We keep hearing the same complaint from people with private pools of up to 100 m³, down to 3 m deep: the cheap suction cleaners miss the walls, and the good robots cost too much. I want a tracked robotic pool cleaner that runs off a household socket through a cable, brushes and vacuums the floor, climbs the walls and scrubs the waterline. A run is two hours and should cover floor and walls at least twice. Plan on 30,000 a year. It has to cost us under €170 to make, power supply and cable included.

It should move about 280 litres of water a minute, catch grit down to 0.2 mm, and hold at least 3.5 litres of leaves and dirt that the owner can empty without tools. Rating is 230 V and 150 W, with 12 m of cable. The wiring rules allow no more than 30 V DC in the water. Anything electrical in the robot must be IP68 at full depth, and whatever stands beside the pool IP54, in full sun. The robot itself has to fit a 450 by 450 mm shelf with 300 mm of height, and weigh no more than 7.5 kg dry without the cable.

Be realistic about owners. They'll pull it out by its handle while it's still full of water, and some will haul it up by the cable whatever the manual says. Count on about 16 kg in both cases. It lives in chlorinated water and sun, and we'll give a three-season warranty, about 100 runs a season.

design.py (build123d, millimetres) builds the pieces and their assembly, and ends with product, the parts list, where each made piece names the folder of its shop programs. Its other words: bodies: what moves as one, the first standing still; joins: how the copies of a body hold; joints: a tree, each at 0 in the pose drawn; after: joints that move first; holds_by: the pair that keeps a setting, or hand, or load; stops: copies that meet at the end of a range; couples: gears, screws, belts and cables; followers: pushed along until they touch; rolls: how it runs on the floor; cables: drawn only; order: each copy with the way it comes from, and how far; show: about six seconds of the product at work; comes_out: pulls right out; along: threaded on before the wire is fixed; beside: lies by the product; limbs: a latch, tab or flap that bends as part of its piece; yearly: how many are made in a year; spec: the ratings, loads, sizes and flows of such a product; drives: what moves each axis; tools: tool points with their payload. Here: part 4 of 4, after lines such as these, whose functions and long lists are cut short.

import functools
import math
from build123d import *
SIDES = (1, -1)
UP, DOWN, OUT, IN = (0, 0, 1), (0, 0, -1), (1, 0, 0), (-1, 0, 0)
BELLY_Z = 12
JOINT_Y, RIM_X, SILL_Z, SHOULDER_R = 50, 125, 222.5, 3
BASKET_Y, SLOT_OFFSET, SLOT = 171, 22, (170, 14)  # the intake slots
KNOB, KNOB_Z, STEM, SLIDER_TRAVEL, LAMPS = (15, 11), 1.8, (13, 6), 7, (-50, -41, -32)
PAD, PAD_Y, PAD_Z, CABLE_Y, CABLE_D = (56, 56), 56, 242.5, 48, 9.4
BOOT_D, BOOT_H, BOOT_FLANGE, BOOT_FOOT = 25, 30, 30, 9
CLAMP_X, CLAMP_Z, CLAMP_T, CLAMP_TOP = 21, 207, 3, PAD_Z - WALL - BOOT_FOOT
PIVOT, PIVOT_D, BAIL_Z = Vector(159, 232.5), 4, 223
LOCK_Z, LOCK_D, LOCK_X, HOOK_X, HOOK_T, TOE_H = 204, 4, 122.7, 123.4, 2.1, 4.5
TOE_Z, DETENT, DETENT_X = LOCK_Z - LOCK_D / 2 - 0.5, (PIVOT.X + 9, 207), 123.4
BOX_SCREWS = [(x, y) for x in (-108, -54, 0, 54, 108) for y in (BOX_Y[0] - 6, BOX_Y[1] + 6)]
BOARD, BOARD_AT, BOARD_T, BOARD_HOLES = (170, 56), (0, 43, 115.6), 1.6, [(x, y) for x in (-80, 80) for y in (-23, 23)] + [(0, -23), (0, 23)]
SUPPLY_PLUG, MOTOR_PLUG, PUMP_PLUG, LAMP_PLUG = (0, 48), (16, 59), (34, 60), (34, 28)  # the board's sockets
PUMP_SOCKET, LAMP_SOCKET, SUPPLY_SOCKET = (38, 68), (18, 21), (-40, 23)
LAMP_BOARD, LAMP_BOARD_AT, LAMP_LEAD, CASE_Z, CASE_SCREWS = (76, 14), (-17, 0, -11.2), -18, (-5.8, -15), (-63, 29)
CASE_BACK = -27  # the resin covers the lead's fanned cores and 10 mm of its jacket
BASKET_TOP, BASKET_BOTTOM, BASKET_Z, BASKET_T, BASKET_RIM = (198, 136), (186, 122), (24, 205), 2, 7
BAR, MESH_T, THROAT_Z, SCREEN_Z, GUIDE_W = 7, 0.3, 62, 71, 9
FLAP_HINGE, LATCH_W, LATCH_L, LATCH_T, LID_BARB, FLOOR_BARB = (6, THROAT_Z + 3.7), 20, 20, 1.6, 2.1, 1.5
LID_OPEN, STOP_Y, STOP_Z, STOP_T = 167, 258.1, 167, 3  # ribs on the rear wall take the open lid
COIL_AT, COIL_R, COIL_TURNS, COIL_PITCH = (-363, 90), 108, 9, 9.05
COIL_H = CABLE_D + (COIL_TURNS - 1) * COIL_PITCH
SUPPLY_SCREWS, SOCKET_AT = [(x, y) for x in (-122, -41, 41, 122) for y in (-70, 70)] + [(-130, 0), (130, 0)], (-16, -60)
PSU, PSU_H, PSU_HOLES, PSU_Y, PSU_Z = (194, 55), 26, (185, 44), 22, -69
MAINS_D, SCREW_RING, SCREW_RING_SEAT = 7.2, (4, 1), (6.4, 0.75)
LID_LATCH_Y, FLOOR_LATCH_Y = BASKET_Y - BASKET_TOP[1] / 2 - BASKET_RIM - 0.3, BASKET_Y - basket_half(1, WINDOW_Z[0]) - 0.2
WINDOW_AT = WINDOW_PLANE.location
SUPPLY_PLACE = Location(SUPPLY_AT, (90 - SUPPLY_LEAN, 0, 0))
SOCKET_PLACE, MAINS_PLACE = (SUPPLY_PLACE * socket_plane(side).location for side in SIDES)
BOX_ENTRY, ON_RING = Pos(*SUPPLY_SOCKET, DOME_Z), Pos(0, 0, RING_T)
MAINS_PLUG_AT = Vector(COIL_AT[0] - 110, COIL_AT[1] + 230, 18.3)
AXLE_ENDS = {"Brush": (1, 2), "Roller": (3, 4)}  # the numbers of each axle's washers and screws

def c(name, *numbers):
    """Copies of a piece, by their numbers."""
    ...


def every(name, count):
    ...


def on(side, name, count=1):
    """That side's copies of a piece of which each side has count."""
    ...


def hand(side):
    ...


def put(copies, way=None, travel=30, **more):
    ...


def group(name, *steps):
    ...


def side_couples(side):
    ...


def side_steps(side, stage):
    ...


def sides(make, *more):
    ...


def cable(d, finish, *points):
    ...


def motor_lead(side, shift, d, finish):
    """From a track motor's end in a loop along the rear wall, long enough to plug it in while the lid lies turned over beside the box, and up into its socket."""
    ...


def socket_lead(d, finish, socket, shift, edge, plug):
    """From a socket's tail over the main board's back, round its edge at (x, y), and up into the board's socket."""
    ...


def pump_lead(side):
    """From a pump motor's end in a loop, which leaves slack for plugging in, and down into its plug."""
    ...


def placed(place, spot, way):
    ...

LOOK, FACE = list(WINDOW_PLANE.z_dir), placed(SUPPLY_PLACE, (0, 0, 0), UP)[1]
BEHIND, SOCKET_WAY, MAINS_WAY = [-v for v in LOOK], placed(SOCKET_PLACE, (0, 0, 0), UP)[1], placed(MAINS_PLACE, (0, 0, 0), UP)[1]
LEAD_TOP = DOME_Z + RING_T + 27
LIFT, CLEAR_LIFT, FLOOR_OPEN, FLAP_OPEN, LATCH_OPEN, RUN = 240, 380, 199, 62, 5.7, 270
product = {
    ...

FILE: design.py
    "limbs": [
        *[{"name": f"{hand(side).lower()} hook", "of": "Bail-1", "box": [[side * RIM_X - 6, PIVOT.X - 5, TOE_Z - TOE_H - 1], [side * RIM_X + 6, PIVOT.X + 11, BAIL_Z - 0.3]],
           "at": [side * HOOK_X, PIVOT.X + 5, BAIL_Z], "axis": [0, side, 0], "range": [0, 5]} for side in SIDES],
        {"name": "lid latch", "of": "Lid liner-1", "box": [[-LATCH_W, LID_LATCH_Y - 4, BASKET_Z[1] - 30], [LATCH_W, LID_LATCH_Y + 4, BASKET_Z[1] - 0.5]],
         "at": [0, LID_LATCH_Y - LATCH_T / 2, BASKET_Z[1]], "axis": list(OUT), "range": [-LATCH_OPEN, 0]},
        {"name": "floor latch", "of": "Basket floor-1", "box": [[-LATCH_W, FLOOR_LATCH_Y - 4, BASKET_Z[0] + 0.5], [LATCH_W, FLOOR_LATCH_Y + 4, BASKET_Z[0] + 30]],
         "at": [0, FLOOR_LATCH_Y - LATCH_T / 2, BASKET_Z[0]], "axis": list(OUT), "range": [0, 5]},
    ],
    "followers": [{"joint": f"{hand(side).lower()} hook", "between": [f"{hand(side).lower()} hook", f"{hand(side)} inlet-1"], "toward": -1} for side in SIDES],
    "stops": [*[{"joint": "mode switch", "at": end, "between": ["Slider-1", "Window-1"]} for end in (0, SLIDER_TRAVEL)],
              {"joint": "lid", "at": -LID_OPEN, "between": ["Lid-1", "Basket-1"]}],
    "couples": sides(side_couples),

    "rolls": {"along": [0, -1, 0], "wheels": [[f"{hand(side).lower()} roller", *on(side, "Foam ring")] for side in SIDES], "driven_by": "left roller"},
    "drives": [
        *[{"joint": f"{hand(side).lower()} track", "by": on(side, "Gearbox") + on(side, "Motor shaft"), "rated": 3.2, "peak": 4.5, "speed": 165,
           "brake": False} for side in SIDES],
        *[{"joint": f"{hand(side).lower()} pump", "by": on(side, "Pump stator") + on(side, "Pump rotor"), "rated": 0.16, "peak": 0.22, "speed": 13200,
           "brake": False} for side in SIDES],
    ],
    "tools": [{"on": "Basket floor-1", "at": [0, BASKET_Y, THROAT_Z], "payload_kg": 1}],
    # Track motors, 0.75 A rated and 1 A at their limit: bridges U5 and U6, plugs J2 and J3, each with a red and a black lead and the Hall encoder's four-core cable.
    # Pump motors, 1.9 A each: sensorless drivers U7 and U8, plugs J4 and J5, three cores to each pump socket, and the motor's own lead and plug.
    #   The two face opposite ways, so the right one's driver has DIR high; the controller loads each driver's motor values and current limit over I2C, on separate buses.
    # Mode lights and the slider's Hall switch: plug J6, a six-core ribbon to the lamp socket, and the potted lead with its plug.
    # There is no brake and no stop button: the controller stops the drives when the slider is at OFF, on a stall, or when a pump runs dry.
    "cables": [
        # The floating cable lies in a slack loop between its plug and its clamp
        cable(CABLE_D, "#b9b7b4 plastic", placed(BOX_ENTRY * ON_RING, (0, 0, 37), UP), ((4, 20, 217), OUT), ((48, 18, 176), DOWN), ((25, 32, 147), (-0.85, 0.53, 0)),
              ((0, CABLE_Y, 176), UP), ((0, CABLE_Y, CLAMP_Z), UP), ((0, CABLE_Y, PAD_Z + BOOT_H + 8), UP), ((0, 92, 324), (0, 1, 0.05)),
              ((0, 226, 287), (0, 1, -0.5)), ((0, 328, 215), (0, 0.5, -1)),
              ((-25, 385, 60), (-0.4, 0.1, -1)), ((-120, 385, CABLE_D / 2), (-1, -0.1, 0)), ((-225, 300, CABLE_D / 2), (-0.2, -1, 0)),
              ((COIL_AT[0] + COIL_R + 9, COIL_AT[1], CABLE_D / 2), (-0.1, -1, 0))),
        cable(CABLE_D, "#b9b7b4 plastic", placed(SOCKET_PLACE * ON_RING, (19, 0, 19), OUT), ((-222, 150, 180), (-0.3, 1, -0.1)), ((-272, 196, 118), (-0.8, 0.3, -0.8)),
              ((COIL_AT[0], COIL_AT[1] + COIL_R, COIL_H + CABLE_D / 2), (-1, 0, -0.05))),
        cable(MAINS_D, "black rubber", placed(MAINS_PLACE, (0, 0, -10), UP), placed(MAINS_PLACE, (0, 0, 26), UP), ((-524, 145, 128), (0.2, 1, -0.3)),
              ((-440, 250, 40), (1, 0.6, -0.5)), ((-362, 294, 12), (0.4, 1, 0)), (MAINS_PLUG_AT + Vector(62, 0, 0), IN)),
        *[socket_lead(2.6, colour, SUPPLY_SOCKET, shift, (-8, 77), SUPPLY_PLUG) for shift, colour in ((2, "red"), (-2, "black rubber"))],
        *[pump_lead(side) for side in SIDES],
        *[socket_lead(1.8, colour, (side * PUMP_SOCKET[0], PUMP_SOCKET[1]), shift, (side * PUMP_SOCKET[0], 77), (side * PUMP_PLUG[0], PUMP_PLUG[1]))
          for side in SIDES for shift, colour in ((-4, "red"), (0, "yellow"), (4, "black rubber"))],
        *[motor_lead(side, shift, d, colour) for side in SIDES for shift, d, colour in ((6, 1.6, "red"), (4, 1.6, "black rubber"), (-2, 3, "grey"))],
        cable(5, "grey", placed(WINDOW_AT, (LAMP_LEAD, 0, CASE_BACK + 0.5), DOWN), ((LAMP_LEAD - 4, 20, 178), (0.1, 0.3, 1)), ((-2, 23, 200), (1, -0.1, 0)), ((*LAMP_SOCKET, LEAD_TOP + 14), DOWN),
              ((*LAMP_SOCKET, LEAD_TOP), DOWN)),
        socket_lead(1, "grey", LAMP_SOCKET, 0, (24, 11.5), LAMP_PLUG),
        *[cable(2.4, colour, placed(MAINS_PLACE, (1.3 * way, 0, -10), DOWN), placed(SUPPLY_PLACE, (7 - PSU[0] / 2 - 3 * way, PSU_Y - 13, PSU_Z + 8), (0, 1, 0)))
          for way, colour in zip(SIDES, ("brown", "blue"))],
        *[cable(2.6, colour, placed(SOCKET_PLACE * ON_RING, (2.5 * way, 0, -9), DOWN), placed(SUPPLY_PLACE, (PSU[0] / 2 - 7 + 3 * way, PSU_Y - 13, PSU_Z + 8), (0, 1, 0)))
          for way, colour in zip(SIDES, ("red", "black rubber"))],
    ],
    "order": [
        put(["Chassis-1"]), put(["Belly strip-1", *every("Drain flap", 2)], DOWN),
        group("drive unit", put(["Drive box-1"]), *sides(side_steps, "motor"), put(["Box gasket-1"], UP),
              group("box lid", put(["Box lid-1"]), put([*every("Gland ring", 3), "Large gland ring-1"], UP), put([*every("Pump socket", 2), "Lamp socket-1", "Socket-1"], UP),
                    put([*every("Gland nut", 3), "Large gland nut-1"], DOWN),
                    put(["Main board-1"], DOWN), put(every("Board screw", len(BOARD_HOLES)), DOWN)),
              put(["@box lid"], UP), put(every("Box screw", len(BOX_SCREWS)), UP)),
        put(["@drive unit"], UP, 130), put(every("Foot screw", 4), DOWN, 45),
        *[step for name in AXLE_ENDS for step in (
            group(name, put(c(f"{name} core", 1)), put(c(f"{name} skin", 1), IN, 135), put(c(f"{name} axle"), OUT, 200),
                  group(f"Right {name}", put(c(f"{name} core", 2)), put(c(f"{name} skin", 2), OUT, 135)), put([f"@Right {name}"], IN, 190),
                  *[put(on(side, "Foam ring"), (side, 0, 0), 80) for side in SIDES if name == "Roller"]), put([f"@{name}"], DOWN, 80))],
        *sides(side_steps, "frame"),
        *[put(c(name, *ends), way) for ends, way in zip(zip(*AXLE_ENDS.values()), (OUT, IN)) for name in ("End washer", "End screw")],
        *sides(side_steps, "track"), *sides(side_steps, "side"),
        group("front", put(["Front shell-1"]),
              group("window", put(["Window-1"]), group("slider", put(["Slider-1"]), put(["Magnet-1", "Friction pad-1"], BEHIND)),
                    put(["@slider"], BEHIND), put(["Knob-1"], LOOK),
                    group("lamps", put(["Lamp case-1"]), put(["Lamp board-1"], BEHIND), put(["Potting-1"], in_place="poured")), put(["@lamps"], BEHIND),
                    put(every("Case screw", 2), BEHIND)),
              put(["@window"], path=[[20 * v for v in BEHIND], [0, 0, -70]]), group("handle", put(["Handle-1"]), put(["Handle floor-1"], DOWN)), put(["@handle"], UP, 70),
              put(every("Handle screw", 2), DOWN, 75)),
        put(["@front"], UP, 130), put(every("Front screw", 2), UP, 90),
        put([*every("Pump plug", 2), "Lamp plug-1", "Straight plug-1"], UP, 110),
        group("clamp", put(["Cable clamp-1"]), put(["Cable clamp-2"], IN), put(["Clamp screw-1"], OUT), put(["Clamp screw-2"], IN)),
        put(["@clamp"], UP, 40), put(every("Post screw", 2), UP, 40), put(["Strain relief-1"], UP),
        group("deck", put(["Deck-1"]), put(every("Float", 2), DOWN, 50)),
        put(["@deck"], UP, 110), put(every("Deck screw", 4), UP, 50), put(["Cable cover-1"], UP, 55),
        group("basket", put(["Basket-1"]), put(every("End mesh", 2) + every("Long mesh", 2), UP, 190), put(every("Screen guide", 2), UP, 150),
              put(every("Guide screw", 2), UP),
              group("floor", put(["Basket floor-1"]), put(every("Inlet flap", 2), UP), put(c("Hinge pin", 5, 7), OUT, 70), put(c("Hinge pin", 6, 8), IN, 70)),
              put(["@floor"], DOWN, 60), put(c("Hinge pin", 3), OUT, 70), put(c("Hinge pin", 4), IN, 70),
              group("screen", put(["Screen mesh-1"]), put(["Screen-1"], UP)), put(["@screen"], UP, 150),
              group("lid", put(["Lid-1"]), put(["Lid liner-1"], DOWN), put(["Bail-1"], UP, 50), put(c("Bail pin", 1), OUT, 35), put(c("Bail pin", 2), IN, 35)),
              put(["@lid"], UP, 40), put(c("Hinge pin", 1), OUT, 90), put(c("Hinge pin", 2), IN, 90)),
        put(["@basket"], UP, LIFT),
        put(["Cable coil-1"], UP),
        group("supply", put(["Supply base-1"]),
              *[step for number, entry, way in ((2, "Socket-2", SOCKET_WAY), (3, "Large gland-1", MAINS_WAY)) for step in (
                  put(c("Large gland ring", number), way), put([entry], way), put(c("Large gland nut", number), path=[list(way * -12), list(FACE * 70)]))],
              put(["Power supply-1"], FACE, 80), put(every("Power supply screw", 4), FACE, 80),
              put(["Supply gasket-1", *every("Screw ring", len(SUPPLY_SCREWS))], FACE), put(["Supply cover-1"], FACE),
              put(every("Supply screw", len(SUPPLY_SCREWS)), -FACE), put(["Angled plug-1"], SOCKET_WAY)),
        put(["@supply"], UP, 100), put(["Mains plug-1"], UP),
    ],
    "beside": ["Cable coil-1", "Mains plug-1"],
    "show": [
        {"move": {"mode switch": SLIDER_TRAVEL}, "seconds": 0.5}, {"light": True, "seconds": 0.3},
        {"move": {"left track": RUN, "right track": RUN, "left pump": 3600, "right pump": 3600, "front flap": -FLAP_OPEN, "rear flap": FLAP_OPEN},
         "seconds": 2.2, "steady": True},
        {"move": {"front flap": 0, "rear flap": 0, "mode switch": 0, "bail": 90}, "seconds": 0.8}, {"move": {"basket": LIFT}, "seconds": 1.2},
        {"move": {"basket": 0}, "seconds": 1},
    ],
    "spec": {
        "grams": 7500,
        "volts": 230, "watts": 150, "ip": 68,  # that is the robot's dry box; the supply box is IP54
        "loads": [{"on": "Handle-1", "newtons": 160, "way": [0, -1, 0], "at": [0, -44, 215]},
                  {"on": "Lid-1", "newtons": 50, "way": [0, 0, 1], "at": [0, PIVOT.X, PIVOT.Y]},
                  *[{"on": half, "newtons": 80, "way": [0, 0, 1]} for half in every("Cable clamp", 2)],  # the flooded robot hauled up by its cable
                  {"in": "Drive box-1", "bar": 0.5}],  # the water presses from outside, at 5 m
        "flows": [{"of": "water", "bar": 0.1, "in": [0, BASKET_Y - SLOT_OFFSET, BELLY_Z + 2], "out": [side * 158, 110, 172],
                   "open": {"front flap": -FLAP_OPEN, "rear flap": FLAP_OPEN}, "bore": 6} for side in SIDES],
    },
}
